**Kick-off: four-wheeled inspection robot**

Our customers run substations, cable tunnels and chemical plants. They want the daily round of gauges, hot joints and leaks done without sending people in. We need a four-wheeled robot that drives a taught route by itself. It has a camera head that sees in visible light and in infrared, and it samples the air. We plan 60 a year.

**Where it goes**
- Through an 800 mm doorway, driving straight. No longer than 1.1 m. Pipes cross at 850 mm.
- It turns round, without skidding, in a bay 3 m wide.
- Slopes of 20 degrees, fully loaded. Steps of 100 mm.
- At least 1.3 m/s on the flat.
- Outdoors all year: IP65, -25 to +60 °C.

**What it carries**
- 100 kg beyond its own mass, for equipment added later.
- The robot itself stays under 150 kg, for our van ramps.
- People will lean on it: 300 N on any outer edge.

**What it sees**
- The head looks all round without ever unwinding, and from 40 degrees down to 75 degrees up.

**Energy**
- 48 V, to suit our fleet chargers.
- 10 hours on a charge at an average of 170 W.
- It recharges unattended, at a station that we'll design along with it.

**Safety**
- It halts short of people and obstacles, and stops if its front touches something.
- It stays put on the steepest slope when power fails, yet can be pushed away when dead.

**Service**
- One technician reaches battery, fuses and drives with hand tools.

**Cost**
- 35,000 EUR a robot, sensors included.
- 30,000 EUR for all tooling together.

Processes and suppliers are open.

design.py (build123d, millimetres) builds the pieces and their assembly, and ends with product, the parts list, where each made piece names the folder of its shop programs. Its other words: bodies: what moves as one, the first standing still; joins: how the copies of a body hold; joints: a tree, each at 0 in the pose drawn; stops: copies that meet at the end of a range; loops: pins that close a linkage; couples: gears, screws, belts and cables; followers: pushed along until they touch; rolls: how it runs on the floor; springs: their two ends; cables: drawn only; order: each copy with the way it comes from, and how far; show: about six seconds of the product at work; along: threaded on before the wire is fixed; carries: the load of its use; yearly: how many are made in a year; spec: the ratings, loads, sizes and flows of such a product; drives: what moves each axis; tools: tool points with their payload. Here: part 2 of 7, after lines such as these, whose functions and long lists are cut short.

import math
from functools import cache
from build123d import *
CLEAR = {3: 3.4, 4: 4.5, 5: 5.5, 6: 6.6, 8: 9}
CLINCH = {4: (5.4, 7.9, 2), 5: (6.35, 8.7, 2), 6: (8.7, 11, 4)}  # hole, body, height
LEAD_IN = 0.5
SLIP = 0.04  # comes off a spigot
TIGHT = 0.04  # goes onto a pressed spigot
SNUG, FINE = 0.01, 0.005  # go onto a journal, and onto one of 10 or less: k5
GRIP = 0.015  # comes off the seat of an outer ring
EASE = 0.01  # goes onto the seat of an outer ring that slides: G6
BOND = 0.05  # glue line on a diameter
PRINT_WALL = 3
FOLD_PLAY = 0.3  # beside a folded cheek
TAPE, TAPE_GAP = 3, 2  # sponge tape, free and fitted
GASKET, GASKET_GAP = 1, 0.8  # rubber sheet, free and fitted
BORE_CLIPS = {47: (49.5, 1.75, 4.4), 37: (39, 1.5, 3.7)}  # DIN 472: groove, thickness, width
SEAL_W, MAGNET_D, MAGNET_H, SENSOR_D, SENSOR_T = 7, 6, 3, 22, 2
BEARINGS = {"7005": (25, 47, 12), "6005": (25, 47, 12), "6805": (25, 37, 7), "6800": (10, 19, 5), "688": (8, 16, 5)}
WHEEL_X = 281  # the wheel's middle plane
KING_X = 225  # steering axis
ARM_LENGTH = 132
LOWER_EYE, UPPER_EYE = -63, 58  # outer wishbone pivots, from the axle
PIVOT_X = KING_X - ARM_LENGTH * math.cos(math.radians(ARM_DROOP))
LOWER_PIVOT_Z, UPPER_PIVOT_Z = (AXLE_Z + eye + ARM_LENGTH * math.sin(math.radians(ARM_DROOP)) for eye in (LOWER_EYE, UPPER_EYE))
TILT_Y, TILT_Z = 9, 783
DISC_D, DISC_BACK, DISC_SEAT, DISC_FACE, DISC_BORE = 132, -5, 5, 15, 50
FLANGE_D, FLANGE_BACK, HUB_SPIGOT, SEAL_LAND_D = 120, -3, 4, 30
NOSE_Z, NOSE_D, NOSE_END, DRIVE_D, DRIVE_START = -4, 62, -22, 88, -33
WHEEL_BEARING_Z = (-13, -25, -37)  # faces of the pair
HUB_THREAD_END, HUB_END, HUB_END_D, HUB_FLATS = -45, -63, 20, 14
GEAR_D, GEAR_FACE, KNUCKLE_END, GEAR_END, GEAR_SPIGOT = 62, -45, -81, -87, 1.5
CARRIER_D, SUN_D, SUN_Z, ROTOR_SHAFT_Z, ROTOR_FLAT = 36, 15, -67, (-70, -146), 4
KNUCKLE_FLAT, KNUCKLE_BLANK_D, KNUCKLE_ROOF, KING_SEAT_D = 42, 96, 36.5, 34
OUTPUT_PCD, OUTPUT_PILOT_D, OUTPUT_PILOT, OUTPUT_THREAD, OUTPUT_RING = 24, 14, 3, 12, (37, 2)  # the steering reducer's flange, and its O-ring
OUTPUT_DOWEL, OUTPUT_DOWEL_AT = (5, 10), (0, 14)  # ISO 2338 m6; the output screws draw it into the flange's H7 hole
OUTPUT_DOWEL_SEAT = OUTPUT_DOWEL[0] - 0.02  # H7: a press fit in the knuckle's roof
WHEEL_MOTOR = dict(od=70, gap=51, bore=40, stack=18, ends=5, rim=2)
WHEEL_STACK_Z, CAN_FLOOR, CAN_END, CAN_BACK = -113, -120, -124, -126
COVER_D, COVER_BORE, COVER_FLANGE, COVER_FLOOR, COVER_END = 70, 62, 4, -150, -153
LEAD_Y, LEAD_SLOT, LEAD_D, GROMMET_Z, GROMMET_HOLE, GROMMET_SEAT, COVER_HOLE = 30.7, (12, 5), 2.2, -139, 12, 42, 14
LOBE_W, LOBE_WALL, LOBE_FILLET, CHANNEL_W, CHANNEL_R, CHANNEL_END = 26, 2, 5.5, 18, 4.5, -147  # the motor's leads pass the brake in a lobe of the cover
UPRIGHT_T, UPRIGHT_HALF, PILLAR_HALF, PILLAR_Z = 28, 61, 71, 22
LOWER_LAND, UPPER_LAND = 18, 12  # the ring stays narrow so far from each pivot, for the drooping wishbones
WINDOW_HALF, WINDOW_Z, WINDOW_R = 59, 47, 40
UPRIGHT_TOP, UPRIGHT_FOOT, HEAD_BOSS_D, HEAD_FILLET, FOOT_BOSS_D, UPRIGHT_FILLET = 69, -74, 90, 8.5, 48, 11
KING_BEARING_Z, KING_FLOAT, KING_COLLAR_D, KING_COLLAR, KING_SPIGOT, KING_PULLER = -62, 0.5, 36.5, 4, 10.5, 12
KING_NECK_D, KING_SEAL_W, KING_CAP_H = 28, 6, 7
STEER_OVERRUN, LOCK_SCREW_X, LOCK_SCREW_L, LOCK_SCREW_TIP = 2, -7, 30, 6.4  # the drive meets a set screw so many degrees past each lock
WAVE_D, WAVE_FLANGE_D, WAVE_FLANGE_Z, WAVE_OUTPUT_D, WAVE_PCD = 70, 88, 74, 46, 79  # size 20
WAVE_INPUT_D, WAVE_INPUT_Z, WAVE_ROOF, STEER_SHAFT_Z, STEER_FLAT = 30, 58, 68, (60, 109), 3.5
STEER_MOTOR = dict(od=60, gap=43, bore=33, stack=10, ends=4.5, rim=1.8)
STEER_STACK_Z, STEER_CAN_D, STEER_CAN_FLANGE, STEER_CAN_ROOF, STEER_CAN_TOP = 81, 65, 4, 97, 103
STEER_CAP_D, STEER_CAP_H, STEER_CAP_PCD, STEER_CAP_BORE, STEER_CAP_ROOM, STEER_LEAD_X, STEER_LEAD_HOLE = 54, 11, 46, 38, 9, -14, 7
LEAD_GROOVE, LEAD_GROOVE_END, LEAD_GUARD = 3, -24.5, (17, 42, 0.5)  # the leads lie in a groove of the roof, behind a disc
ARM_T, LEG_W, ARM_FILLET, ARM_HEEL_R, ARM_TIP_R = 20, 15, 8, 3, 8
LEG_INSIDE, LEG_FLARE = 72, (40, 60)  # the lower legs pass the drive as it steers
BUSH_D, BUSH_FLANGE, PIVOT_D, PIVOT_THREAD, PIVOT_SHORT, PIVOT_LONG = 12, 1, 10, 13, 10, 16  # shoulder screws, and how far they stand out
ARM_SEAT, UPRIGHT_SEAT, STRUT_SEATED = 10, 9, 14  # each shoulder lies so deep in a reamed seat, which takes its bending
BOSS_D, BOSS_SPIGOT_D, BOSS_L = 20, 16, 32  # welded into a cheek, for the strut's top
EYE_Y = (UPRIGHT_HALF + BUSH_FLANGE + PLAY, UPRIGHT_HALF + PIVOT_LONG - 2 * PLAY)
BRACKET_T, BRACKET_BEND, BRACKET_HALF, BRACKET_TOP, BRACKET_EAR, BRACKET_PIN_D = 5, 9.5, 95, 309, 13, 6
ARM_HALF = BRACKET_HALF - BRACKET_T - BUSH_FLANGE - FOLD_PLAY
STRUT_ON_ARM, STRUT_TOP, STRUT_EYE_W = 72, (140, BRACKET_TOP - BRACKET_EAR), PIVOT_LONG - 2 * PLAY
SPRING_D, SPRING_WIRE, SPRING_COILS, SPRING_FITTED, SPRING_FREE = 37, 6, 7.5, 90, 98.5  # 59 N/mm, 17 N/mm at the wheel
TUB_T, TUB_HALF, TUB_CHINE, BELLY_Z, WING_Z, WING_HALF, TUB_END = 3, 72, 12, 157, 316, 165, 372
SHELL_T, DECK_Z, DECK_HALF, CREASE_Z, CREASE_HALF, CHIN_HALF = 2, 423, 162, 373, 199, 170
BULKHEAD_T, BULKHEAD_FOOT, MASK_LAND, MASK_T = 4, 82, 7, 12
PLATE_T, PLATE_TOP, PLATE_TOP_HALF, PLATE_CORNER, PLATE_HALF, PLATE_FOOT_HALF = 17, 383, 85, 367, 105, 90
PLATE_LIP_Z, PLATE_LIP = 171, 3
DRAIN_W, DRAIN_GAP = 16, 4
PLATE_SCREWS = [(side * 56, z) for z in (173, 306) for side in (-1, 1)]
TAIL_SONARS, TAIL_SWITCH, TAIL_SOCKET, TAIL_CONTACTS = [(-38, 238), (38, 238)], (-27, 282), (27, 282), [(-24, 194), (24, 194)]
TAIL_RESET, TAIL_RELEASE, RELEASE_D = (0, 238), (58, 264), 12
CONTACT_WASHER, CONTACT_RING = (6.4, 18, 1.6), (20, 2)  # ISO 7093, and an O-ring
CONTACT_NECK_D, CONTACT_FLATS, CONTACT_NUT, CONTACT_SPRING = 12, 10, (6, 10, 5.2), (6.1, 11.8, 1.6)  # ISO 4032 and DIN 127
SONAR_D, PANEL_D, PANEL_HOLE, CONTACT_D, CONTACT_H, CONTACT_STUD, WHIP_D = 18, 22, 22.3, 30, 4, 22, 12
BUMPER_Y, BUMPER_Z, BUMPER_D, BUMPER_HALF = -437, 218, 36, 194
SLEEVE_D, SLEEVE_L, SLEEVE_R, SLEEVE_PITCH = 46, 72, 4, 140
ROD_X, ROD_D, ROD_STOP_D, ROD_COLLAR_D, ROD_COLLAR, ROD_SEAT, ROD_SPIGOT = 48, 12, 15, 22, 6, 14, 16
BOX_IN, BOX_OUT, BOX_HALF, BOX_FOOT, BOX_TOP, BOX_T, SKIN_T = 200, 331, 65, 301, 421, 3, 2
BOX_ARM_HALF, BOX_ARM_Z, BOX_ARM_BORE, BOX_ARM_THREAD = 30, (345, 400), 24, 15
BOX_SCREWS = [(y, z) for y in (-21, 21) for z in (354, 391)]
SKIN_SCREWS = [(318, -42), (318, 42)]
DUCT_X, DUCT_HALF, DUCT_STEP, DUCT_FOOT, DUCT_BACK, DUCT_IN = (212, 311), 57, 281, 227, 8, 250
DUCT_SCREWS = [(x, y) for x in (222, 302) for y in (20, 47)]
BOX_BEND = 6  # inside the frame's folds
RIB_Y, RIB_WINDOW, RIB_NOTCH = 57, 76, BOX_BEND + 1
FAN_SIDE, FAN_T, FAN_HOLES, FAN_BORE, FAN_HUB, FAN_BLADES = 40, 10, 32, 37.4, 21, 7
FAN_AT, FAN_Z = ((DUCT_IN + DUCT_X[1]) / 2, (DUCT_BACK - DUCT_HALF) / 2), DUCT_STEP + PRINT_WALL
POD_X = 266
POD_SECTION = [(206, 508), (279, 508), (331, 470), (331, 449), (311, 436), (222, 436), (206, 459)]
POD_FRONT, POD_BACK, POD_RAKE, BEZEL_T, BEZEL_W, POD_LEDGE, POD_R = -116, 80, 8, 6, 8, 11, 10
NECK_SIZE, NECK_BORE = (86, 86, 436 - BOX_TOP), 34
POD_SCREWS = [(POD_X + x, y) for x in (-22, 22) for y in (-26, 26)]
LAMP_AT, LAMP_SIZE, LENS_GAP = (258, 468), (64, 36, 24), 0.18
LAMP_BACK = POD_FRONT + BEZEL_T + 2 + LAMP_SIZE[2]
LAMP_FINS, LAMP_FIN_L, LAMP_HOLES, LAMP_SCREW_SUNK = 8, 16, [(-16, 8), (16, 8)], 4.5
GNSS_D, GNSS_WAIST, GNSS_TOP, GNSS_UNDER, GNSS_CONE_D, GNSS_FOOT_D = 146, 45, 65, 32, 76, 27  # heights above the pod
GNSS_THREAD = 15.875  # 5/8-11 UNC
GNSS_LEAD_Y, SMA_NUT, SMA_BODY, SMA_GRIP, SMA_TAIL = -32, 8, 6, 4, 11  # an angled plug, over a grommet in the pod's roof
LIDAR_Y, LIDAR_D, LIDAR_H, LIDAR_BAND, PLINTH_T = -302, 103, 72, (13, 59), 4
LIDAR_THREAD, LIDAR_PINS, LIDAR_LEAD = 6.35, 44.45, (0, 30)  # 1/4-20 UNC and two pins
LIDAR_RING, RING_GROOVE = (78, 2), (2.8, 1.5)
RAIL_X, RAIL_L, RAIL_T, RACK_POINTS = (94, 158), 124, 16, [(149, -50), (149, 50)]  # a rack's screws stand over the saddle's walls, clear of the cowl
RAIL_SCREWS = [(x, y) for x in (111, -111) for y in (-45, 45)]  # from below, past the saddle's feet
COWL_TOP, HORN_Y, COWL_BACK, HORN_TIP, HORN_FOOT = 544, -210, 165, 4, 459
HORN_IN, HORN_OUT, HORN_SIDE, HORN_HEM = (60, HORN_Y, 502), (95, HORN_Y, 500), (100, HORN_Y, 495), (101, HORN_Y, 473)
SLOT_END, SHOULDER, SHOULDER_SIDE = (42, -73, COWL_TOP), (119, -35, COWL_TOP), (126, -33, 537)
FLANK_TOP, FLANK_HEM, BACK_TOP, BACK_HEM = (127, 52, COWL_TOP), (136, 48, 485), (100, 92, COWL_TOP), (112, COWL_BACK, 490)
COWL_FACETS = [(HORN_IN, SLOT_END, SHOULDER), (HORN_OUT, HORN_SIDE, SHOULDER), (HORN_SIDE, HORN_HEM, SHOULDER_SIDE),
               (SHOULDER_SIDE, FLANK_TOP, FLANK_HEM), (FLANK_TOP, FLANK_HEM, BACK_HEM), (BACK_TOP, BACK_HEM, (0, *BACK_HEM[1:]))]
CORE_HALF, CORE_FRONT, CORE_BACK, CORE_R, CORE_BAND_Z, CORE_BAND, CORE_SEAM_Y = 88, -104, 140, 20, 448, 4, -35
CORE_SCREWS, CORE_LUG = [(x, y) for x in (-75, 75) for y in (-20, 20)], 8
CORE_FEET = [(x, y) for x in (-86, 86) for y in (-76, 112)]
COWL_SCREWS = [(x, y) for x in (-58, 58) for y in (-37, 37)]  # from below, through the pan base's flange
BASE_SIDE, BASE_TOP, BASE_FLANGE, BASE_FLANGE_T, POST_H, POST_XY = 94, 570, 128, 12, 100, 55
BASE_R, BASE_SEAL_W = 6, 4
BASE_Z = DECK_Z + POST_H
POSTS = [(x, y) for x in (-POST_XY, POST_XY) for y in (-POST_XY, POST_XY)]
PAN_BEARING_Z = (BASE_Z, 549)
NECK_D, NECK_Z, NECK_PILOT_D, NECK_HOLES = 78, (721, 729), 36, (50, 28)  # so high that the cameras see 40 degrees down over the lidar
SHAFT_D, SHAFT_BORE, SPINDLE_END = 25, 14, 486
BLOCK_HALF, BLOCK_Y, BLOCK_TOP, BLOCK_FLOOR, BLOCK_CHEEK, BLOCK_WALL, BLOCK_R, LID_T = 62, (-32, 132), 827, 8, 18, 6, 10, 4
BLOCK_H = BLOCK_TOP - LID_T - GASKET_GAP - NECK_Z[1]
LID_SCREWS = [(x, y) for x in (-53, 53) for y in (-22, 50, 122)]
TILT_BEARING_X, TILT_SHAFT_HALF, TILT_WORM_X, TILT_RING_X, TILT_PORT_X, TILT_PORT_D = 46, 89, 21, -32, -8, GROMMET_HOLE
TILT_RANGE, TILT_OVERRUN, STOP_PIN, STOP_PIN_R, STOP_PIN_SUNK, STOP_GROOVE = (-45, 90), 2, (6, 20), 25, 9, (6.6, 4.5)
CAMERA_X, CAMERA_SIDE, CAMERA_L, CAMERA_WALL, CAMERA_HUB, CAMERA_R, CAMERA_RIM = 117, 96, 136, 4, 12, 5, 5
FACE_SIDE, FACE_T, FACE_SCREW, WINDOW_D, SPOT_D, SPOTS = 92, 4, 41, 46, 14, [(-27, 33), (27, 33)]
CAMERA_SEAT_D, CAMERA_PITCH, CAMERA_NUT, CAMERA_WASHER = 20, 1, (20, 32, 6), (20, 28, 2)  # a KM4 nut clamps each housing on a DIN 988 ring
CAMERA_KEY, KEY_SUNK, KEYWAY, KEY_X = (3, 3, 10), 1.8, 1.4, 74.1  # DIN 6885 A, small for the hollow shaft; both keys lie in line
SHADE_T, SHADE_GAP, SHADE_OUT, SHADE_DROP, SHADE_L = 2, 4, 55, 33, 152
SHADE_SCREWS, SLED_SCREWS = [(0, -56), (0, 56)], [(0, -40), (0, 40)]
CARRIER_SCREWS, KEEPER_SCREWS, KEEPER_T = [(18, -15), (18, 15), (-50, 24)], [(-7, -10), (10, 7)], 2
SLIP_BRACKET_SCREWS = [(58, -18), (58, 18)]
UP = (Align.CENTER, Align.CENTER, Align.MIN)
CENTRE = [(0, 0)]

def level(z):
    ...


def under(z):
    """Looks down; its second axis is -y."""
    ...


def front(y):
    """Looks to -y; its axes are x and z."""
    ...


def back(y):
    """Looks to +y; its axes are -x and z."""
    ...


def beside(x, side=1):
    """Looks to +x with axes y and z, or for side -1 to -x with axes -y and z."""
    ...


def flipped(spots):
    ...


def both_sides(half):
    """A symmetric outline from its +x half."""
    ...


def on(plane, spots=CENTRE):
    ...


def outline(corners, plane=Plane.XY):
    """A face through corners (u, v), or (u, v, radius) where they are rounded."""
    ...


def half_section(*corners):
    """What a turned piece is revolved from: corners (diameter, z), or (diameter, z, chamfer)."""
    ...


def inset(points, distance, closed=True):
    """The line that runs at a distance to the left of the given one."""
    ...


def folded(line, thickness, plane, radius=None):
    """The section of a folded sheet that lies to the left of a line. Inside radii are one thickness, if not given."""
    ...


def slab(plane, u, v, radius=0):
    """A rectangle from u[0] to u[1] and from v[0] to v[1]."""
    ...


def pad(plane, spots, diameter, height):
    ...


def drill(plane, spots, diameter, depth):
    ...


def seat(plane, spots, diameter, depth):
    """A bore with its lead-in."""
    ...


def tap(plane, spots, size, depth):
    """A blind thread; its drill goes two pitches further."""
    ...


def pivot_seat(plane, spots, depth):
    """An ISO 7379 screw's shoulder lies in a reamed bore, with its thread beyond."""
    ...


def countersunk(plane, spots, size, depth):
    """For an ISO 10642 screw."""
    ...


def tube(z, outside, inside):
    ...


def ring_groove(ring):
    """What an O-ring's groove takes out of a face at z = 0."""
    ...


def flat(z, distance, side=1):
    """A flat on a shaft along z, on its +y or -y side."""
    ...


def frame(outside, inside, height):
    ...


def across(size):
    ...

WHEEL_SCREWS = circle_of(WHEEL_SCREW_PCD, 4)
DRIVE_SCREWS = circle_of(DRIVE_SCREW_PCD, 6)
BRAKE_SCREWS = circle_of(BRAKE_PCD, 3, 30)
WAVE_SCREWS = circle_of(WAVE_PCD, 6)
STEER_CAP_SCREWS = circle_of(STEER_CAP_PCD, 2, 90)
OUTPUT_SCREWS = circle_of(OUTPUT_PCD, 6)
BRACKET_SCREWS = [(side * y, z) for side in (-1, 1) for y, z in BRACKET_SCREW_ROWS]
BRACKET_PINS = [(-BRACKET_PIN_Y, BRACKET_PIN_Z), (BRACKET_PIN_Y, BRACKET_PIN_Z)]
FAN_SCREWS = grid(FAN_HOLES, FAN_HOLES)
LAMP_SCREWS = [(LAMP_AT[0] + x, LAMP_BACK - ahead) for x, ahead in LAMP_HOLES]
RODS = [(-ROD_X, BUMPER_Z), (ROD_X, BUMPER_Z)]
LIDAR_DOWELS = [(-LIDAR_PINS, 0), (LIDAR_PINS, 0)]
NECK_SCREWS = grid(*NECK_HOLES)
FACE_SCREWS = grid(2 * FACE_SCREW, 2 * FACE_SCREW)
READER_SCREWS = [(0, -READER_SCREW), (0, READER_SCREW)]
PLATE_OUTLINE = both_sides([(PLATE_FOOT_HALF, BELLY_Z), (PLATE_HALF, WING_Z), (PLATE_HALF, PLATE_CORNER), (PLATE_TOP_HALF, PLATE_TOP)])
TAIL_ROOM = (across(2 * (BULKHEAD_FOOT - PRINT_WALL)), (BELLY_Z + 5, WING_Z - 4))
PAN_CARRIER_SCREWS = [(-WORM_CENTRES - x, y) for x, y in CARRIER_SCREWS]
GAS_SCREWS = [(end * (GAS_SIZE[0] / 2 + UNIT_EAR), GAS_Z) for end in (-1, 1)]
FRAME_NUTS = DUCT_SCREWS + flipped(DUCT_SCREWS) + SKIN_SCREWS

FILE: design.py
def end_plate(holes):
    """The tapered plate below the light bar: a shell that lies on the bulkhead and laps over the mask. A lip runs along its foot."""
    lip = [(4 - PLATE_T, BELLY_Z), (-PLATE_T, BELLY_Z), (-PLATE_T - PLATE_LIP, BELLY_Z + PLATE_LIP), (-PLATE_T - PLATE_LIP, PLATE_LIP_Z - PLATE_LIP), (-PLATE_T, PLATE_LIP_Z), (4 - PLATE_T, PLATE_LIP_Z)]
    with BuildPart() as plate:
        extrude(outline(PLATE_OUTLINE, front(0)), PLATE_T)
        chamfer(plate.faces().sort_by(Axis.Y)[0].edges(), 4)
        extrude(outline(lip, Plane.YZ), PLATE_FOOT_HALF - 4, both=True)
        extrude(slab(front(0), (-CREASE_HALF, CREASE_HALF), (WING_Z - 0.3, DECK_Z)), MASK_T + 0.2, mode=Mode.SUBTRACT)
        room = both_sides([(PLATE_FOOT_HALF - 5, BELLY_Z + 5), (PLATE_HALF - 6, WING_Z - 4)])
        extrude(outline(room, front(0)), PLATE_T - PRINT_WALL, mode=Mode.SUBTRACT)
        for side in (1, -1):  # ribs
            extrude(slab(front(0), sorted((side * BULKHEAD_FOOT, side * (BULKHEAD_FOOT - PRINT_WALL))), (BELLY_Z + 4, WING_Z - 3)), PLATE_T - PRINT_WALL)
        pad(front(0), PLATE_SCREWS, 14, PLATE_T - PRINT_WALL)
        drill(back(0), PLATE_SCREWS, 6, 11)  # for heat-set inserts
        for spots, diameter in holes:
            drill(front(-PLATE_T), spots, diameter, PRINT_WALL)
    return plate.part


def make_nose_plate():
    with BuildPart() as plate:
        add(end_plate([(RODS, ROD_COLLAR_D + 2)]))
        extrude(slab(front(0), across(DRAIN_W), (BELLY_Z, PLATE_LIP_Z)), DRAIN_GAP, mode=Mode.SUBTRACT)  # drains what comes in round the rods
    return plate.part


def make_tail_plate():
    with BuildPart() as rebate:  # for its seal
        frame(slab(front(0), across(2 * BULKHEAD_FOOT), (BELLY_Z, WING_Z)), slab(front(0), *TAIL_ROOM), TAPE_GAP)
    with BuildSketch() as neck:  # two flats keep a contact from turning
        Circle(CONTACT_NECK_D / 2 + 0.2)
        Rectangle(CONTACT_D, CONTACT_FLATS + 0.3, mode=Mode.INTERSECT)
    with BuildPart() as plate:
        add(end_plate([(TAIL_SONARS, SONAR_D + 0.4), ([TAIL_SWITCH, TAIL_SOCKET, TAIL_RESET], PANEL_HOLE), ([TAIL_RELEASE], RELEASE_D + 0.4)]))
        add(rebate.part, mode=Mode.SUBTRACT)
        for place in on(front(-PLATE_T), TAIL_CONTACTS):
            add(place * ring_groove(CONTACT_RING), mode=Mode.SUBTRACT)
            extrude(place * neck.sketch, -PRINT_WALL, mode=Mode.SUBTRACT)
    return plate.part


def make_bumper_bar():
    """Along z, with the rods' seats toward +y."""
    radius, rods = BUMPER_D / 2, [(0, -ROD_X), (0, ROD_X)]
    with BuildPart() as bar:
        revolve(outline([(0, -BUMPER_HALF), (radius, -BUMPER_HALF, radius - 2), (radius, BUMPER_HALF, radius - 2), (0, BUMPER_HALF)], Plane.XZ))
        drill(back(radius), rods, ROD_COLLAR_D + 1, radius - ROD_SEAT)
        seat(back(ROD_SEAT), rods, ROD_D, ROD_SPIGOT + 3)
    return bar.part


def make_bumper_sleeve():
    with BuildPart() as sleeve:
        Cylinder(SLEEVE_D / 2, SLEEVE_L)
        fillet(sleeve.edges().filter_by(GeomType.CIRCLE), SLEEVE_R)
        Cylinder(BUMPER_D / 2, SLEEVE_L, mode=Mode.SUBTRACT)
    return sleeve.part


# ================================================================ side box and shoulder pod (drawn for the left side)
def make_box_frame():
    """Roof, inner wall and floor of a side box."""
    half, reach, floor = BOX_HALF - SKIN_T - 0.3, BOX_OUT - SKIN_T - 0.3, BOX_FOOT + SKIN_T
    with BuildPart() as frame:
        extrude(folded([(reach, BOX_TOP), (BOX_IN, BOX_TOP), (BOX_IN, floor), (reach - SKIN_T, floor)], BOX_T, Plane.XZ, BOX_BEND), half, both=True)
        for end in (1, -1):  # the roof's corners clear the skin's bends
            corner = [(reach + 1, end * (half + 1)), (reach + 1, end * (half - 3)), (reach - 3, end * (half + 1))]
            extrude(outline(corner, level(BOX_TOP)), -BOX_T, mode=Mode.SUBTRACT)
        drill(beside(BOX_IN + BOX_T), BOX_SCREWS, CLEAR[6], BOX_T)
        drill(beside(BOX_IN + BOX_T), [(0, sum(BOX_ARM_Z) / 2)], BOX_ARM_BORE, BOX_T)
        drill(level(BOX_TOP), POD_SCREWS, CLEAR[5], BOX_T)
        drill(level(BOX_TOP), [(POD_X, 0)], NECK_BORE, BOX_T)
        extrude(slab(level(floor), (POD_X - 30, POD_X + 28), (-34, 34), 4), BOX_T, mode=Mode.SUBTRACT)  # air and the driver come up through it
        drill(level(floor + BOX_T), FRAME_NUTS, CLINCH[4][0], BOX_T)
        drill(beside(BOX_IN + BOX_T), GAS_SCREWS, CLINCH[4][0], BOX_T)
    return frame.part


def make_box_rib():
    """Welded into each end of the frame, so that roof, wall and floor carry a leaning person together"""
    inner, outer, low, high, notch = BOX_IN + BOX_T, BOX_OUT - 3 * SKIN_T, BOX_FOOT + SKIN_T + BOX_T, BOX_TOP - BOX_T, RIB_NOTCH
    with BuildPart() as rib:
        extrude(outline([(inner + notch, low), (outer, low), (outer, high), (inner + notch, high), (inner, high - notch), (inner, low + notch)], front(0)), BOX_T / 2, both=True)
        drill(front(-BOX_T / 2), [((inner + outer) / 2, (low + high) / 2)], RIB_WINDOW, BOX_T)
    return rib.part


def make_box_skin():
    """Front, outer and rear wall of a side box, with a lip that is screwed from below."""
    lip_half = BOX_HALF - 8
    with BuildPart() as skin:
        extrude(folded([(BOX_IN, -BOX_HALF), (BOX_OUT, -BOX_HALF), (BOX_OUT, BOX_HALF), (BOX_IN, BOX_HALF)], SKIN_T, level(BOX_FOOT)), BOX_TOP - BOX_FOOT)
        extrude(slab(beside(BOX_OUT), (-lip_half - SKIN_T, lip_half + SKIN_T), (BOX_FOOT, BOX_FOOT + 3 * SKIN_T)), -SKIN_T, mode=Mode.SUBTRACT)
        extrude(folded([(DUCT_X[1] + 1, BOX_FOOT), (BOX_OUT, BOX_FOOT), (BOX_OUT, BOX_FOOT + 3 * SKIN_T)], SKIN_T, Plane.XZ), lip_half, both=True)
        drill(level(BOX_FOOT + SKIN_T), SKIN_SCREWS, CLEAR[4], SKIN_T)
    return skin.part


def sampling_duct():
    """Hangs below a side box. Its fan blows air up past the gas sensor, through the neck and over the headlamp's fins."""
    top, wall, (inner, outer) = BOX_FOOT + SKIN_T, PRINT_WALL, DUCT_X
    with BuildPart() as duct:
        extrude(slab(level(DUCT_STEP), DUCT_X, (-DUCT_HALF, DUCT_HALF), 2), top - DUCT_STEP)
        extrude(slab(level(DUCT_FOOT), (DUCT_IN, outer), (-DUCT_HALF, DUCT_BACK), 2), DUCT_STEP - DUCT_FOOT)
        extrude(slab(level(top), (inner + wall, outer - wall), (-DUCT_HALF + wall, DUCT_HALF - wall)), DUCT_STEP + wall - top, mode=Mode.SUBTRACT)
        extrude(slab(level(top), (DUCT_IN + wall, outer - wall), (-DUCT_HALF + wall, DUCT_BACK - wall)), DUCT_FOOT + wall - top, mode=Mode.SUBTRACT)
        pad(level(DUCT_STEP), DUCT_SCREWS, 13, top - DUCT_STEP)
        drill(level(top), DUCT_SCREWS, CLEAR[4], top - DUCT_STEP)
        fan = level(FAN_Z).shift_origin((*FAN_AT, FAN_Z))
        extrude(slab(level(DUCT_STEP), (DUCT_IN + wall, outer - wall), (-DUCT_HALF + wall, DUCT_BACK - wall)), wall)
        pad(fan.offset(-9), FAN_SCREWS, 9, 9)
        drill(fan, CENTRE, FAN_BORE, 9)
        drill(fan, FAN_SCREWS, 4, 9)  # for heat-set inserts
        with Locations((*FAN_AT, DUCT_FOOT)):  # intake slots
            with GridLocations(0, 8, 1, 6):
                Box(44, 3, wall, align=UP, mode=Mode.SUBTRACT)
    return duct.part


def make_left_duct():
    return sampling_duct()


def make_right_duct():
    with BuildPart() as duct:
        add(sampling_duct())
        mirror(about=Plane.YZ, mode=Mode.REPLACE)
    return duct.part


def make_pod_neck():
    with BuildPart() as neck:
        extrude(slab(Plane.XY, across(NECK_SIZE[0]), across(NECK_SIZE[1]), 3), NECK_SIZE[2])
        drill(level(NECK_SIZE[2]), CENTRE, NECK_BORE, NECK_SIZE[2])
        drill(level(NECK_SIZE[2]), [(x - POD_X, y) for x, y in POD_SCREWS], 6, NECK_SIZE[2])
    return neck.part


def pod_face(distance, y):
    return outline([(*corner, POD_R - distance) for corner in inset(POD_SECTION[::-1], distance)], front(y))


def shoulder_pod():
    """Carries a headlamp and a satellite antenna."""
    mouth, top, foot = POD_FRONT + BEZEL_T, POD_SECTION[0][1], POD_SECTION[4][1]
    rake = Plane((0, POD_BACK, POD_SECTION[2][1]), (1, 0, 0), (0, top - POD_SECTION[2][1], POD_RAKE))
    with BuildPart() as room:
        extrude(pod_face(PRINT_WALL, mouth), mouth - POD_BACK + PRINT_WALL)
        split(bisect_by=rake.offset(-PRINT_WALL), keep=Keep.BOTTOM)
        drill(level(top), [(POD_X, 0)], GNSS_FOOT_D + 15, 6)  # leaves a boss under the antenna
    with BuildPart() as pod:
        extrude(pod_face(0, mouth), mouth - POD_BACK)
        split(bisect_by=rake, keep=Keep.BOTTOM)
        add(room.part, mode=Mode.SUBTRACT)
        pad(level(foot), POD_SCREWS, 13, 12)
        drill(under(foot), POD_SCREWS, 6, 12)  # for heat-set inserts
        drill(level(top), [(POD_X, 0)], GNSS_THREAD + 0.6, 6)
        drill(level(top), [(POD_X, GNSS_LEAD_Y)], GROMMET_HOLE, PRINT_WALL)  # for the antenna's lead
        drill(under(foot), [(POD_X, 0)], NECK_BORE, PRINT_WALL)
        extrude(slab(level(foot), (LAMP_AT[0] - 24, LAMP_AT[0] + 24), (mouth + POD_LEDGE, mouth + POD_LEDGE + 14)), LAMP_AT[1] - LAMP_SIZE[1] / 2 - foot)  # the lamp's seat
        drill(under(foot), flipped(LAMP_SCREWS), CLEAR[4], LAMP_AT[1] - LAMP_SIZE[1] / 2 - foot)
        drill(under(foot), flipped(LAMP_SCREWS), 8, LAMP_SCREW_SUNK)
        with Locations((LAMP_AT[0], LAMP_BACK + LAMP_FIN_L / 2 + 1, foot)):  # outlet slots under its fins
            with GridLocations(0, 6, 1, 3):
                Box(48, 3, PRINT_WALL, align=UP, mode=Mode.SUBTRACT)
    return pod.part


def make_left_pod():
    return shoulder_pod()


def make_right_pod():
    with BuildPart() as pod:
        add(shoulder_pod())
        mirror(about=Plane.YZ, mode=Mode.REPLACE)
    return pod.part


def make_bezel():
    """Alike on both faces, so that it is turned over for the right side."""
    with BuildPart() as bezel:
        extrude(pod_face(0, 0), BEZEL_T / 2, both=True)
        extrude(pod_face(BEZEL_W, 0), BEZEL_T / 2, both=True, mode=Mode.SUBTRACT)
    return bezel.part


def make_lamp_lens():
    with BuildPart() as lens:
        extrude(pod_face(BEZEL_W + LENS_GAP, 0), BEZEL_T / 2, both=True)
    return lens.part


# ================================================================ turret
def turret_form(depth):
    """All that lies at least this deep under the cowl's facets."""
    with BuildPart() as form:
        extrude(slab(level(DECK_Z), (-DECK_HALF, DECK_HALF), (HORN_Y, COWL_BACK + 20)), COWL_TOP - depth - DECK_Z)
        for facet in COWL_FACETS:
            for side in (1, -1):
                a, b, c = (Vector(side * x, y, z) for x, y, z in facet)
                normal = (b - a).cross(c - a)
                outward = normal if normal.dot(a - Vector(0, 0, HORN_FOOT)) > 0 else -normal
                split(bisect_by=Plane(a, z_dir=outward).offset(-depth), keep=Keep.BOTTOM)
    return form.part


def turret_slot(wider=0):
    """The plan of the slot between the horns."""
    return outline(both_sides([(HORN_IN[0] + wider, HORN_Y), (SLOT_END[0] + wider, SLOT_END[1] + wider)]), level(DECK_Z))


def make_cowl():
    hem = Plane(HORN_HEM, (1, 0, 0), (0, HORN_HEM[2] - BACK_HEM[2], BACK_HEM[1] - HORN_HEM[1]))
    opening, flange = BASE_SIDE / 2 + 0.5, BASE_Z + BASE_FLANGE_T
    lip = flange + TAPE_GAP
    with BuildPart() as cowl:
        add(turret_form(0))
        add(turret_form(PRINT_WALL), mode=Mode.SUBTRACT)
        split(bisect_by=hem, keep=Keep.TOP)
        split(bisect_by=back(HORN_Y + HORN_TIP + 0.3), keep=Keep.TOP)
        extrude(turret_slot(), COWL_TOP - DECK_Z, mode=Mode.SUBTRACT)
        extrude(slab(level(lip), across(2 * (opening + BASE_SEAL_W)), across(2 * (opening + BASE_SEAL_W)), BASE_R + BASE_SEAL_W), COWL_TOP - lip)  # presses the base seal
        extrude(slab(level(lip), across(2 * opening), across(2 * opening), BASE_R), COWL_TOP - lip, mode=Mode.SUBTRACT)
        pad(level(flange), COWL_SCREWS, 9, COWL_TOP - flange)
        drill(under(flange), COWL_SCREWS, 4, 6.5)  # for heat-set inserts
    return cowl.part


def plinth_plan(depth):
    """The turret's plinth, so far inside its outer face."""
    return outline(both_sides([(SLOT_END[0] + depth, SLOT_END[1] + depth), (SLOT_END[0] + 4 + depth, CORE_FRONT + depth, CORE_R - 6 - depth),
                               (CORE_HALF - depth, CORE_FRONT + depth, CORE_R - depth), (CORE_HALF - depth, CORE_BACK - depth, CORE_R - depth)]), level(DECK_Z))


def plinth_wall(height):
    with BuildPart() as wall:
        frame(plinth_plan(0), plinth_plan(PRINT_WALL), height)
    return wall.part


def plinth_crown():
    """What the plinth's wall gives up to the tape under the cowl."""
    with BuildPart() as crown:
        add(plinth_wall(COWL_TOP - DECK_Z))
        add(turret_form(PRINT_WALL + TAPE_GAP), mode=Mode.SUBTRACT)
    return crown.part


def make_turret_core():
    """The dark body under the cowl: a plinth round the pan drive, and two horns."""
    wall, rise, band = PRINT_WALL, COWL_TOP - DECK_Z, CORE_HALF + CORE_BAND
    horn_out = HORN_SIDE[0] - wall - 1
    with BuildPart() as tips:
        extrude(slab(level(HORN_FOOT), (-horn_out - 1, horn_out + 1), (HORN_Y, HORN_Y + HORN_TIP)), rise)
        extrude(slab(level(HORN_HEM[2]), (-DECK_HALF, DECK_HALF), (HORN_Y, HORN_Y + HORN_TIP)), rise)
        add(turret_form(0), mode=Mode.INTERSECT)
    with BuildPart() as core:
        extrude(plinth_plan(0), rise)
        extrude(slab(level(CORE_BAND_Z), (-band, band), (CORE_FRONT, CORE_BACK - CORE_R)), rise)
        extrude(outline(both_sides([(horn_out, HORN_Y), (band, CORE_FRONT)]), level(HORN_FOOT)), rise)
        add(turret_form(wall + 0.3), mode=Mode.INTERSECT)
        add(tips.part)
        extrude(turret_slot(), rise, mode=Mode.SUBTRACT)
        extrude(plinth_plan(wall), rise, mode=Mode.SUBTRACT)
        for side in (1, -1):
            trough = [(HORN_IN[0] + wall, HORN_Y + HORN_TIP + wall), (horn_out - wall, HORN_Y + HORN_TIP + wall), (band - wall, CORE_FRONT - wall), (SLOT_END[0] + 5 + wall, CORE_FRONT - wall)]
            extrude(outline([(side * x, y) for x, y in trough], level(HORN_FOOT + wall)), rise, mode=Mode.SUBTRACT)
            for x, z in ((CORE_HALF, (DECK_Z, CORE_BAND_Z)), (band, (CORE_BAND_Z, COWL_TOP))):  # the seam
                extrude(slab(beside(side * x), (CORE_SEAM_Y - 1, CORE_SEAM_Y + 1), z), 1, both=True, mode=Mode.SUBTRACT)
        for x, y in CORE_SCREWS + CORE_FEET:  # lugs
            extrude(slab(level(DECK_Z), sorted((x - math.copysign(7, x), math.copysign(CORE_HALF - 2, x))), (y - 7, y + 7)), CORE_LUG)
        for rebate in (plinth_wall(TAPE_GAP), plinth_crown()):  # for the sealing tapes
            add(rebate, mode=Mode.SUBTRACT)
        drill(level(DECK_Z + CORE_LUG), CORE_SCREWS, CLEAR[5], CORE_LUG)
    return core.part


def make_deck_rail():
    """Takes a rack for later equipment. z = 0 lies on the deck. Its threads are blind, so that none leads into the hull."""
    with BuildPart() as rail:
        extrude(slab(Plane.XY, RAIL_X, across(RAIL_L), 3), RAIL_T)
        tap(under(0), RAIL_SCREWS[:2], 6, 12)
        tap(level(RAIL_T), RACK_POINTS, 8, 12)
    return rail.part


def make_lidar_plinth():
    with BuildPart() as plinth:
        Cylinder(LIDAR_D / 2 + 0.5, PLINTH_T, align=UP)
        drill(level(PLINTH_T), CENTRE, CLEAR[6], PLINTH_T)
        drill(level(PLINTH_T), LIDAR_DOWELS, 4, PLINTH_T)
        drill(level(PLINTH_T), [LIDAR_LEAD], 14, PLINTH_T)
        add(Pos(0, 0, PLINTH_T) * ring_groove(LIDAR_RING), mode=Mode.SUBTRACT)
    return plinth.part


# ================================================================ head: outside
def make_pan_base():
    """Carries the pan bearings; the pan drive hangs below it. z = 0 is its underside."""
    height, (_, bearing, width) = BASE_TOP - BASE_Z, BEARINGS["6005"]
    groove, clip, _ = BORE_CLIPS[bearing]
    with BuildPart() as base:
        extrude(slab(Plane.XY, across(BASE_FLANGE), across(BASE_FLANGE), 6), BASE_FLANGE_T)
        extrude(slab(Plane.XY, across(BASE_SIDE), across(BASE_SIDE), BASE_R), height)
        for face in (level(height), under(0)):
            seat(face, CENTRE, bearing - GRIP, height)
        drill(under(width), CENTRE, groove, clip + 0.1)
        drill(level(PAN_BEARING_Z[1] - BASE_Z), CENTRE, groove, clip + 0.1)
        drill(level(BASE_FLANGE_T), POSTS, 6, BASE_FLANGE_T)
        drill(level(BASE_FLANGE_T), COWL_SCREWS, CLEAR[3], BASE_FLANGE_T)
        tap(under(0), flipped(PAN_CARRIER_SCREWS + SLIP_BRACKET_SCREWS), 4, 8)
    return base.part


def block_plan(plane=Plane.XY):
    return slab(plane, across(2 * BLOCK_HALF), BLOCK_Y, BLOCK_R)


def block_hollow(plane=Plane.XY):
    return slab(plane, across(2 * (BLOCK_HALF - BLOCK_CHEEK)), (BLOCK_Y[0] + BLOCK_WALL, BLOCK_Y[1] - BLOCK_WALL), 11)


def stop_groove(side):
    """The arc in a cheek in which a camera's stop pin runs"""
    low, high = TILT_RANGE[0] - TILT_OVERRUN, TILT_RANGE[1] + TILT_OVERRUN
    with BuildSketch(beside(side * BLOCK_HALF, side)) as groove:
        with BuildLine(mode=Mode.PRIVATE) as path:
            CenterArc((side * TILT_Y, TILT_Z - NECK_Z[1]), STOP_PIN_R, -90 - side * low, side * (low - high))
        SlotArc(path.edge(), STOP_GROOVE[0])
    return groove.sketch


def make_head_block():
    """Turns with the pan spindle and holds the tilt drive. z = 0 is its underside."""
    height, axis = BLOCK_H, TILT_Z - NECK_Z[1]
    (_, bearing, width), floor = BEARINGS["6805"], level(BLOCK_FLOOR)
    groove, clip, _ = BORE_CLIPS[bearing]
    with BuildPart() as block:
        extrude(block_plan(), height)
        chamfer(block.faces().sort_by(Axis.Z)[0].edges(), BLOCK_FLOOR - 1)
        extrude(block_hollow(floor), height, mode=Mode.SUBTRACT)
        for side in (1, -1):
            seat(beside(side * BLOCK_HALF, side), [(side * TILT_Y, axis)], bearing - GRIP, BLOCK_CHEEK)
            drill(beside(side * (TILT_BEARING_X + width + clip + 0.1), side), [(side * TILT_Y, axis)], groove, clip + 0.1)
            extrude(stop_groove(side), STOP_GROOVE[1], dir=(-side, 0, 0), mode=Mode.SUBTRACT)
        drill(floor, CENTRE, SHAFT_BORE, BLOCK_FLOOR)
        seat(under(0), CENTRE, NECK_PILOT_D, 3)
        countersunk(floor, NECK_SCREWS, 5, BLOCK_FLOOR)
        drill(floor, [(TILT_WORM_X + x, TILT_Y + y) for x, y in CARRIER_SCREWS], 4, BLOCK_FLOOR)
        drill(floor, [(TILT_RING_X + x, TILT_Y + y) for x, y in READER_SCREWS], 3, BLOCK_FLOOR)
        tap(level(height), LID_SCREWS, 3, 8)
    return block.part


def make_head_lid():
    with BuildPart() as lid:
        extrude(block_plan(), LID_T)
        countersunk(level(LID_T), LID_SCREWS, 3, LID_T)
    return lid.part


def make_lid_gasket():
    with BuildPart() as gasket:
        frame(block_plan(), block_hollow(), GASKET)
        drill(level(GASKET), LID_SCREWS, CLEAR[3], GASKET)
    return gasket.part


def camera_section():
    """Outside and inside of the housing's extrusion, as (x, z, radius). The thick wall takes the tilt shaft."""
    half, room, boss = CAMERA_SIDE / 2, CAMERA_SIDE / 2 - CAMERA_WALL, FACE_SCREW - 4
    outside = [(half, -half, CAMERA_R), (half, half, CAMERA_R), (-half, half, CAMERA_R), (-half, -half, CAMERA_R)]
    inside = [(CAMERA_HUB - half, -room, 1), (boss, -room, 1), (boss, -boss, 3), (room, -boss, 1), (room, boss, 1), (boss, boss, 3), (boss, room, 1), (CAMERA_HUB - half, room, 1)]
    return outside, inside


def face_rebate(end):
    """In which an end plate lies, inside the housing's bright rim."""
    return slab(end, across(FACE_SIDE + 0.4), across(FACE_SIDE + 0.4), 4.2)

def make_camera_housing():
    """Alike at both ends. The sled's screws go in from above, under the sunshade."""
    half = CAMERA_SIDE / 2
    (outside, inside), roof = camera_section(), level(half)
    with BuildPart() as housing:
        extrude(outline(outside, Plane.XZ), CAMERA_L / 2 + CAMERA_RIM, both=True)
        extrude(outline(inside, Plane.XZ), CAMERA_L / 2, both=True, mode=Mode.SUBTRACT)
        seat(beside(-half, -1), CENTRE, CAMERA_SEAT_D, CAMERA_HUB)
        extrude(slab(beside(-half), across(CAMERA_KEY[0]), (0, CAMERA_SEAT_D / 2 + KEYWAY)), CAMERA_HUB, mode=Mode.SUBTRACT)
        drill(beside(-half, -1), [(0, -STOP_PIN_R)], STOP_PIN[0], STOP_PIN_SUNK)
        for end in (front(-CAMERA_L / 2), back(CAMERA_L / 2)):
            extrude(face_rebate(end), CAMERA_RIM, mode=Mode.SUBTRACT)
            tap(end, FACE_SCREWS, 3, 8)
        drill(roof, SLED_SCREWS, CLEAR[3], CAMERA_WALL)
        drill(roof, SHADE_SCREWS, 3, CAMERA_WALL)
    return housing.part


def camera_plate(window=False, lamps=()):
    """An end plate of a camera housing; its outside faces +z."""
    with BuildPart() as plate:
        extrude(slab(Plane.XY, across(FACE_SIDE), across(FACE_SIDE), 4), FACE_T)
        countersunk(level(FACE_T), FACE_SCREWS, 3, FACE_T)
        if window:
            drill(level(FACE_T), CENTRE, WINDOW_D - 4, FACE_T)
            drill(level(FACE_T), CENTRE, WINDOW_D, 2)
        if lamps:
            drill(level(FACE_T), lamps, SPOT_D, FACE_T)
    return plate.part


def make_camera_gasket():
    with BuildPart() as gasket:
        frame(slab(Plane.XY, across(FACE_SIDE), across(FACE_SIDE), 4), slab(Plane.XY, across(FACE_SIDE - 10), across(FACE_SIDE - 10), 14), GASKET)
        drill(level(GASKET), FACE_SCREWS, CLEAR[3], GASKET)
    return gasket.part


def make_zoom_face():
    return camera_plate(True, SPOTS)


def make_thermal_face():
    return camera_plate(True)


def make_camera_back():
    return camera_plate()


def make_sunshade():
    """z = 0 is the underside of its roof."""
    with BuildPart() as shade:
        extrude(folded([(SHADE_OUT, SHADE_T - SHADE_DROP), (SHADE_OUT, SHADE_T), (-CAMERA_SIDE / 2, SHADE_T)], SHADE_T, Plane.XZ), SHADE_L / 2, both=True)
        countersunk(level(SHADE_T), SHADE_SCREWS, 3, SHADE_T)
    return shade.part


def make_shade_pad():
    with BuildPart() as spacer:
        extrude(slab(Plane.XY, (4 - CAMERA_SIDE / 2, CAMERA_SIDE / 2 - 4), (-CAMERA_L / 2, CAMERA_L / 2), 3), SHADE_GAP)
        drill(level(SHADE_GAP), SHADE_SCREWS, CLEAR[4], SHADE_GAP)
        drill(level(SHADE_GAP), SLED_SCREWS, 7, SHADE_GAP)
    return spacer.part


# ================================================================ wheel drive
def make_hub():
    journal, (first, _, last), spigot = BEARINGS["7005"][0], WHEEL_BEARING_Z, DISC_BORE - SLIP
    relief = journal - 2.5
    with BuildPart() as hub:
        revolve(half_section((0, DISC_SEAT + HUB_SPIGOT), (spigot, DISC_SEAT + HUB_SPIGOT, LEAD_IN), (spigot, DISC_SEAT),
                             (FLANGE_D, DISC_SEAT, LEAD_IN), (FLANGE_D, FLANGE_BACK, LEAD_IN), (SEAL_LAND_D, FLANGE_BACK),
                             (SEAL_LAND_D, first, LEAD_IN), (journal + SNUG, first), (journal + SNUG, last + 2), (relief, last + 2), (relief, last - 1),
                             (journal, last - 1), (journal, HUB_THREAD_END, 1), (HUB_END_D, HUB_THREAD_END), (HUB_END_D, HUB_END, LEAD_IN), (0, HUB_END)))
        for side in (1, -1):  # the reducer's carrier drives on two flats
            flat((HUB_END, HUB_THREAD_END - 1), HUB_FLATS / 2, side)
        drill(level(DISC_SEAT), WHEEL_SCREWS, 8, DISC_SEAT - FLANGE_BACK)
    return hub.part


def knuckle_section():
    """Round, with a pad above and below that is as wide as the steering reducer's flange."""
    corner, radius = Vector(WAVE_OUTPUT_D / 2, KNUCKLE_FLAT), DRIVE_D / 2
    tangent = (corner.normalized() * radius).rotate(Axis.Z, -math.degrees(math.acos(radius / corner.length)))
    with BuildSketch() as section:
        with BuildLine():
            for side in (1, -1):
                Polyline(*[(x, side * y) for x, y in both_sides([(tangent.X, tangent.Y), (corner.X, corner.Y)])])
                ThreePointArc((side * tangent.X, tangent.Y), (side * radius, 0), (side * tangent.X, -tangent.Y))
        make_face()
    return section.sketch.face()


def make_knuckle():
    """Holds the wheel bearings and the reducer. Its roof is screwed to the steering reducer through the kingpin's seat, which the kingpin then closes."""
    bearing, (first, _, last), king = BEARINGS["7005"][1], WHEEL_BEARING_Z, KING_X - WHEEL_X
    groove, clip, _ = BORE_CLIPS[bearing]
    roof, wall = Plane((0, KNUCKLE_FLAT, king), (0, 0, 1), (0, 1, 0)), KNUCKLE_FLAT - KNUCKLE_ROOF
    with BuildPart() as knuckle:
        revolve(half_section((bearing, NOSE_Z, LEAD_IN), (NOSE_D, NOSE_Z, 1), (NOSE_D, NOSE_END), (KNUCKLE_BLANK_D, DRIVE_START), (KNUCKLE_BLANK_D, KNUCKLE_END),
                             (GEAR_D, KNUCKLE_END, LEAD_IN), (GEAR_D, GEAR_FACE + 0.5), (bearing - 5, GEAR_FACE + 0.5), (bearing - 5, last), (bearing, last),
                             (bearing, first), (groove, first), (groove, first + clip + 0.1), (bearing, first + clip + 0.1)))
        extrude(knuckle_section(), -KNUCKLE_END, dir=(0, 0, -1), mode=Mode.INTERSECT)
        seat(front(-KNUCKLE_FLAT), [(0, king)], KING_SEAT_D, KNUCKLE_FLAT + KNUCKLE_ROOF)
        seat(roof, CENTRE, OUTPUT_PILOT_D, wall)
        drill(roof, OUTPUT_SCREWS, CLEAR[5], wall)
        seat(roof, [OUTPUT_DOWEL_AT], OUTPUT_DOWEL_SEAT, wall)
        add(roof.location * ring_groove(OUTPUT_RING), mode=Mode.SUBTRACT)
        tap(under(KNUCKLE_END), DRIVE_SCREWS, 4, 10)
    return knuckle.part


def lead_slot():
    with BuildSketch(level(CAN_BACK)) as slot, Locations((0, LEAD_Y)):
        SlotOverall(*LEAD_SLOT)
    return slot.sketch.face()


def make_motor_can():
    bore, (_, bearing, width), spigot = WHEEL_MOTOR["od"] + BOND, BEARINGS["6800"], COVER_BORE - SLIP
    windings = WHEEL_MOTOR["od"] - 3
    with BuildPart() as can:
        revolve(half_section((bore, GEAR_END, LEAD_IN), (DRIVE_D, GEAR_END, LEAD_IN), (DRIVE_D, CAN_END, LEAD_IN), (spigot, CAN_END), (spigot, CAN_BACK, LEAD_IN),
                             (bearing - 3, CAN_BACK), (bearing - 3, CAN_FLOOR - width), (bearing + EASE, CAN_FLOOR - width), (bearing + EASE, CAN_FLOOR, LEAD_IN),
                             (windings, CAN_FLOOR), (windings, WHEEL_STACK_Z), (bore, WHEEL_STACK_Z)))
        drill(level(GEAR_END), DRIVE_SCREWS, CLEAR[4], GEAR_END - CAN_END)
        drill(level(CAN_FLOOR), BRAKE_SCREWS, 3, CAN_FLOOR - CAN_BACK)
        extrude(lead_slot(), CAN_FLOOR - CAN_BACK, mode=Mode.SUBTRACT)
    return can.part


def rotor_shaft(motor, bearing, ends, nose, stack, shoulder, key):
    """From the reducer's end, past its first bearing's shoulder, the rotor's seat and the second one's, to the encoder's magnet.

    The steel is austenitic, so that it leaves the magnet its field."""
    way, (journal, _, width) = math.copysign(1, ends[1] - ends[0]), BEARINGS[bearing]
    rotor, collar, start, tight = motor["bore"] - BOND, motor["bore"] + 4, stack - way * motor["stack"], journal + FINE
    with BuildPart() as shaft:
        revolve(half_section((0, ends[0]), (tight, ends[0], LEAD_IN), (tight, nose), (journal + 2.5, nose), (journal + 2.5, start), (rotor, start, LEAD_IN),
                             (rotor, stack), (collar, stack), (collar, stack + way * 2), (journal + 2.5, stack + way * 2), (journal + 2.5, shoulder), (tight, shoulder),
                             (tight, ends[1], 0.3), (MAGNET_D + 2 * BOND, ends[1]), (MAGNET_D + 2 * BOND, ends[1] - way * MAGNET_H), (0, ends[1] - way * MAGNET_H)))
        flat((ends[0], nose - way * width), key)
    return shaft.part


def make_wheel_rotor_shaft():
    with BuildPart() as shaft:
        add(rotor_shaft(WHEEL_MOTOR, "6800", ROTOR_SHAFT_Z, GEAR_END - GEAR_SPIGOT, WHEEL_STACK_Z, CAN_FLOOR, ROTOR_FLAT))
        flat((ROTOR_SHAFT_Z[1], CAN_BACK), ROTOR_FLAT)  # for the brake's hub
    return shaft.part


def cover_plan(plane=Plane.XY):
    with BuildSketch(plane) as plan:
        Circle(COVER_D / 2)
        add(slab(Plane.XY, across(LOBE_W), (0, GROMMET_SEAT), 3))
        fillet(plan.vertices().filter_by(lambda corner: abs(abs(corner.X) - LOBE_W / 2) < 0.01).group_by(Axis.Y)[0], LOBE_FILLET)
    return plan.sketch.face()


def lead_channel(plane=Plane.XY):
    return slab(plane, across(CHANNEL_W), (COVER_BORE / 2 - 2 * CHANNEL_R, GROMMET_SEAT - LOBE_WALL), CHANNEL_R)


def make_drive_cover():
    flange = CAN_END - COVER_FLANGE
    with BuildPart() as cover:
        extrude(cover_plan(level(COVER_END)), flange - COVER_END, dir=(0, 0, 1))
        chamfer(cover.faces().sort_by(Axis.Z)[0].edges(), 1)
        revolve(half_section((0, CAN_END), (DRIVE_D, CAN_END, LEAD_IN), (DRIVE_D, flange), (0, flange)))
        seat(level(CAN_END), CENTRE, COVER_BORE, CAN_END - COVER_FLOOR)
        extrude(lead_channel(level(CHANNEL_END)), CAN_END - CHANNEL_END, mode=Mode.SUBTRACT)
        drill(level(CAN_END), DRIVE_SCREWS, CLEAR[4], COVER_FLANGE)
        drill(back(GROMMET_SEAT), [(0, GROMMET_Z)], COVER_HOLE, LOBE_WALL + CHANNEL_R)
    return cover.part


# ================================================================ steering
def make_upright():
    """A ring round the knuckle. The strain wave unit in its head carries the knuckle; the kingpin's bearing slides in its foot."""
    bearing = BEARINGS["6805"][1]
    groove, clip, _ = BORE_CLIPS[bearing]
    with BuildPart() as upright:
        extrude(upright_ring(), UPRIGHT_T / 2, both=True)
        extrude(upright_window(), UPRIGHT_T / 2, both=True, mode=Mode.SUBTRACT)
        extrude(upright_head(), UPRIGHT_TOP - WINDOW_Z, dir=(0, 0, 1))
        extrude(slab(level(UPRIGHT_FOOT), across(FOOT_BOSS_D), across(FOOT_BOSS_D)), -WINDOW_Z - UPRIGHT_FOOT)
        seat(level(UPRIGHT_TOP), CENTRE, WAVE_D, UPRIGHT_TOP)
        tap(level(UPRIGHT_TOP), WAVE_SCREWS, 4, 13)
        seat(under(UPRIGHT_FOOT), CENTRE, bearing + EASE, -UPRIGHT_FOOT)
        drill(level(KING_BEARING_Z - KING_FLOAT), CENTRE, groove, clip + 0.1)
        for side in (back(UPRIGHT_HALF), front(-UPRIGHT_HALF)):
            pivot_seat(side, [(0, LOWER_EYE), (0, UPPER_EYE)], UPRIGHT_SEAT)
            drill(side, [(0, UPPER_EYE)], 8, UPRIGHT_HALF)  # the upper threads run out into the bore
        drill(front(-PILLAR_HALF), [(LOCK_SCREW_X, 0)], 8, 2 * PILLAR_HALF)
    return upright.part


def upright_ring():
    return outline(both_sides([(UPRIGHT_HALF, UPRIGHT_FOOT, 3), (UPRIGHT_HALF, LOWER_EYE + LOWER_LAND, UPRIGHT_FILLET), (PILLAR_HALF, -PILLAR_Z, UPRIGHT_FILLET),
                               (PILLAR_HALF, PILLAR_Z, UPRIGHT_FILLET), (UPRIGHT_HALF, UPPER_EYE - UPPER_LAND, UPRIGHT_FILLET), (UPRIGHT_HALF, UPRIGHT_TOP, 3)]), Plane.YZ)


def upright_window():
    return slab(Plane.YZ, (-WINDOW_HALF, WINDOW_HALF), (-WINDOW_Z, WINDOW_Z), WINDOW_R)


def upright_head():
    """The plan of the upright's head: round, and blended into the ring."""
    with BuildSketch(level(WINDOW_Z)) as plan:
        Circle(HEAD_BOSS_D / 2)
        Rectangle(UPRIGHT_T, HEAD_BOSS_D + HEAD_FILLET)
        fillet(plan.vertices().filter_by(lambda corner: 1 < abs(corner.Y) < HEAD_BOSS_D / 2), HEAD_FILLET)
    return plan.sketch.face()


def make_kingpin():
    """Pressed in with retaining compound, against a mandrel in the knuckle's empty bore."""
    journal, _, width = BEARINGS["6805"]
    spigot, collar, shoulder = KING_SEAT_D + TIGHT, -KNUCKLE_FLAT - KING_COLLAR, KING_BEARING_Z + width
    tip = KING_SPIGOT - KNUCKLE_FLAT
    with BuildPart() as pin:
        revolve(half_section((0, tip), (spigot, tip, LEAD_IN), (spigot, -KNUCKLE_FLAT), (KING_COLLAR_D, -KNUCKLE_FLAT), (KING_COLLAR_D, collar, LEAD_IN),
                             (KING_NECK_D, collar), (KING_NECK_D, shoulder, LEAD_IN), (journal + SNUG, shoulder), (journal + SNUG, KING_BEARING_Z, LEAD_IN), (0, KING_BEARING_Z)))
        tap(under(KING_BEARING_Z), CENTRE, 8, KING_PULLER)  # for a puller
    return pin.part


def lead_groove():
    with BuildSketch(level(STEER_CAN_ROOF)) as groove:
        SlotCenterPoint(((STEER_LEAD_X + LEAD_GROOVE_END) / 2, 0), (STEER_LEAD_X, 0), STEER_LEAD_HOLE)
    return groove.sketch.face()


def make_steering_can():
    bore, (_, bearing, width), windings = STEER_MOTOR["od"] + BOND, BEARINGS["688"], STEER_MOTOR["od"] - 2.6
    flange, shoulder = WAVE_FLANGE_Z + STEER_CAN_FLANGE, STEER_STACK_Z + STEER_MOTOR["stack"]
    with BuildPart() as can:
        revolve(half_section((bore, WAVE_FLANGE_Z, LEAD_IN), (WAVE_FLANGE_D, WAVE_FLANGE_Z), (WAVE_FLANGE_D, flange, LEAD_IN), (STEER_CAN_D, flange),
                             (STEER_CAN_D, STEER_CAN_TOP, 2), (bearing - 3, STEER_CAN_TOP), (bearing - 3, STEER_CAN_ROOF + width), (bearing + EASE, STEER_CAN_ROOF + width),
                             (bearing + EASE, STEER_CAN_ROOF, LEAD_IN), (windings, STEER_CAN_ROOF), (windings, shoulder), (bore, shoulder)))
        drill(level(flange), WAVE_SCREWS, CLEAR[4], STEER_CAN_FLANGE)
        drill(level(STEER_CAN_TOP), STEER_CAP_SCREWS, 3, STEER_CAN_TOP - STEER_CAN_ROOF)
        drill(level(STEER_CAN_TOP), [(STEER_LEAD_X, 0)], STEER_LEAD_HOLE, STEER_CAN_TOP - STEER_CAN_ROOF)
        extrude(lead_groove(), LEAD_GROOVE, dir=(0, 0, 1), mode=Mode.SUBTRACT)
    return can.part


def make_steering_shaft():
    return rotor_shaft(STEER_MOTOR, "688", STEER_SHAFT_Z, WAVE_FLANGE_Z + GEAR_SPIGOT, STEER_STACK_Z + STEER_MOTOR["stack"], STEER_CAN_ROOF, STEER_FLAT)


def make_encoder_cap():
    """z = 0 lies on the steering can. The cable leaves by a notch."""
    with BuildPart() as cap:
        revolve(half_section((STEER_CAP_BORE, 0), (STEER_CAP_D, 0), (STEER_CAP_D, STEER_CAP_H, LEAD_IN), (0, STEER_CAP_H), (0, STEER_CAP_ROOM), (STEER_CAP_BORE, STEER_CAP_ROOM)))
        countersunk(level(STEER_CAP_H), STEER_CAP_SCREWS, 3, STEER_CAP_H)
        extrude(slab(Plane.XY, (-STEER_CAP_D, 0), across(STEER_CAP_ROOM)), STEER_CAP_ROOM, mode=Mode.SUBTRACT)
    return cap.part


# ================================================================ suspension (an arm lies along x from its inner pivot)
def wishbone_plan(lower):
    """Seen from above: a bar between the bracket's cheeks, and two legs."""
    half, (eye_in, eye_out), tip, r = ARM_T / 2, EYE_Y, ARM_LENGTH + ARM_T / 2, ARM_FILLET
    if lower:
        outside, boss = LEG_INSIDE + LEG_W, (STRUT_ON_ARM - half, STRUT_ON_ARM + half)
        leg = [(-half, ARM_HALF), (half + 2, ARM_HALF), (half + 8, outside, r), (boss[0] - 8, outside, r), (boss[0], BRACKET_HALF), (boss[1], BRACKET_HALF),
               (tip - 2 * ARM_T, eye_out, r), (tip, eye_out), (tip, eye_in), (LEG_FLARE[1], eye_in, r), (LEG_FLARE[0], LEG_INSIDE, r), (half, LEG_INSIDE, r)]
    else:
        leg = [(-half, ARM_HALF), (half, ARM_HALF), (half, eye_out, r), (tip, eye_out), (tip, eye_in), (half, eye_in, r)]
    return [*leg, *[(x, -y, *rest) for x, y, *rest in reversed(leg)]]


def wishbone(lower):
    half = ARM_T / 2
    side_view = [(-half, -half, ARM_HEEL_R), (ARM_LENGTH + half, -half, ARM_TIP_R), (ARM_LENGTH + half, half, ARM_TIP_R), (-half, half, ARM_HEEL_R)]
    with BuildPart() as arm:
        extrude(outline(wishbone_plan(lower)), half, both=True)
        extrude(outline(side_view, Plane.XZ), BRACKET_HALF, both=True, mode=Mode.INTERSECT)
        for face, way in ((back, -1), (front, 1)):
            pivot_seat(face(-way * ARM_HALF), CENTRE, ARM_SEAT)
            drill(face(-way * EYE_Y[1]), [(way * ARM_LENGTH, 0)], BUSH_D, LEG_W)
            if lower:
                pivot_seat(face(-way * BRACKET_HALF), [(way * STRUT_ON_ARM, 0)], STRUT_SEATED)
                drill(face(-way * BRACKET_HALF), [(way * STRUT_ON_ARM, 0)], 8, BRACKET_HALF)  # the strut's threads run out through the legs
    return arm.part


def make_upper_wishbone():
    return wishbone(lower=False)


def make_lower_wishbone():
    return wishbone(lower=True)


def make_corner_bracket():
    """A channel, bolted to the tub's wall. Its cheeks carry both wishbones and the strut, and its web backs them down to the lower pivots."""
    top, ear = BRACKET_TOP, BRACKET_EAR
    low, far, r = LOWER_PIVOT_Z - ear, STRUT_TOP[0] + ear, ear - 1
    cheek = [(TUB_HALF, low), (PIVOT_X + ear, low, r), (PIVOT_X + ear, top - 2 * ear, r), (far, top - 2 * ear, r), (far, top, r), (TUB_HALF, top)]
    with BuildPart() as bracket:
        extrude(folded([(far, BRACKET_HALF), (TUB_HALF, BRACKET_HALF), (TUB_HALF, -BRACKET_HALF), (far, -BRACKET_HALF)], BRACKET_T, level(low), BRACKET_BEND), top - low)
        extrude(outline(cheek, Plane.XZ), BRACKET_HALF, both=True, mode=Mode.INTERSECT)
        drill(front(-BRACKET_HALF), [(PIVOT_X, LOWER_PIVOT_Z), (PIVOT_X, UPPER_PIVOT_Z)], BUSH_D, 2 * BRACKET_HALF)
        drill(front(-BRACKET_HALF), [STRUT_TOP], BOSS_SPIGOT_D + FOLD_PLAY, 2 * BRACKET_HALF)
        drill(beside(TUB_HALF + BRACKET_T), BRACKET_SCREWS, CLEAR[8], BRACKET_T)
        drill(beside(TUB_HALF + BRACKET_T), BRACKET_PINS, BRACKET_PIN_D, BRACKET_T)
    return bracket.part


def make_strut_boss():
    """z = 0 lies flush with the cheek's outside"""
    with BuildPart() as boss:
        revolve(half_section((0, 0), (BOSS_SPIGOT_D, 0, LEAD_IN), (BOSS_SPIGOT_D, -BRACKET_T), (BOSS_D, -BRACKET_T), (BOSS_D, -BOSS_L, LEAD_IN), (0, -BOSS_L)))
        drill(Plane.XY, CENTRE, 8, BOSS_L)
        seat(Plane.XY, CENTRE, PIVOT_D, STRUT_SEATED)
    return boss.part


def coil(outside, wire, fitted):
    with BuildPart() as spring:
        tube((0, fitted), outside, outside - 2 * wire)
    return spring.part


def make_road_spring():
    return coil(SPRING_D, SPRING_WIRE, SPRING_FITTED)
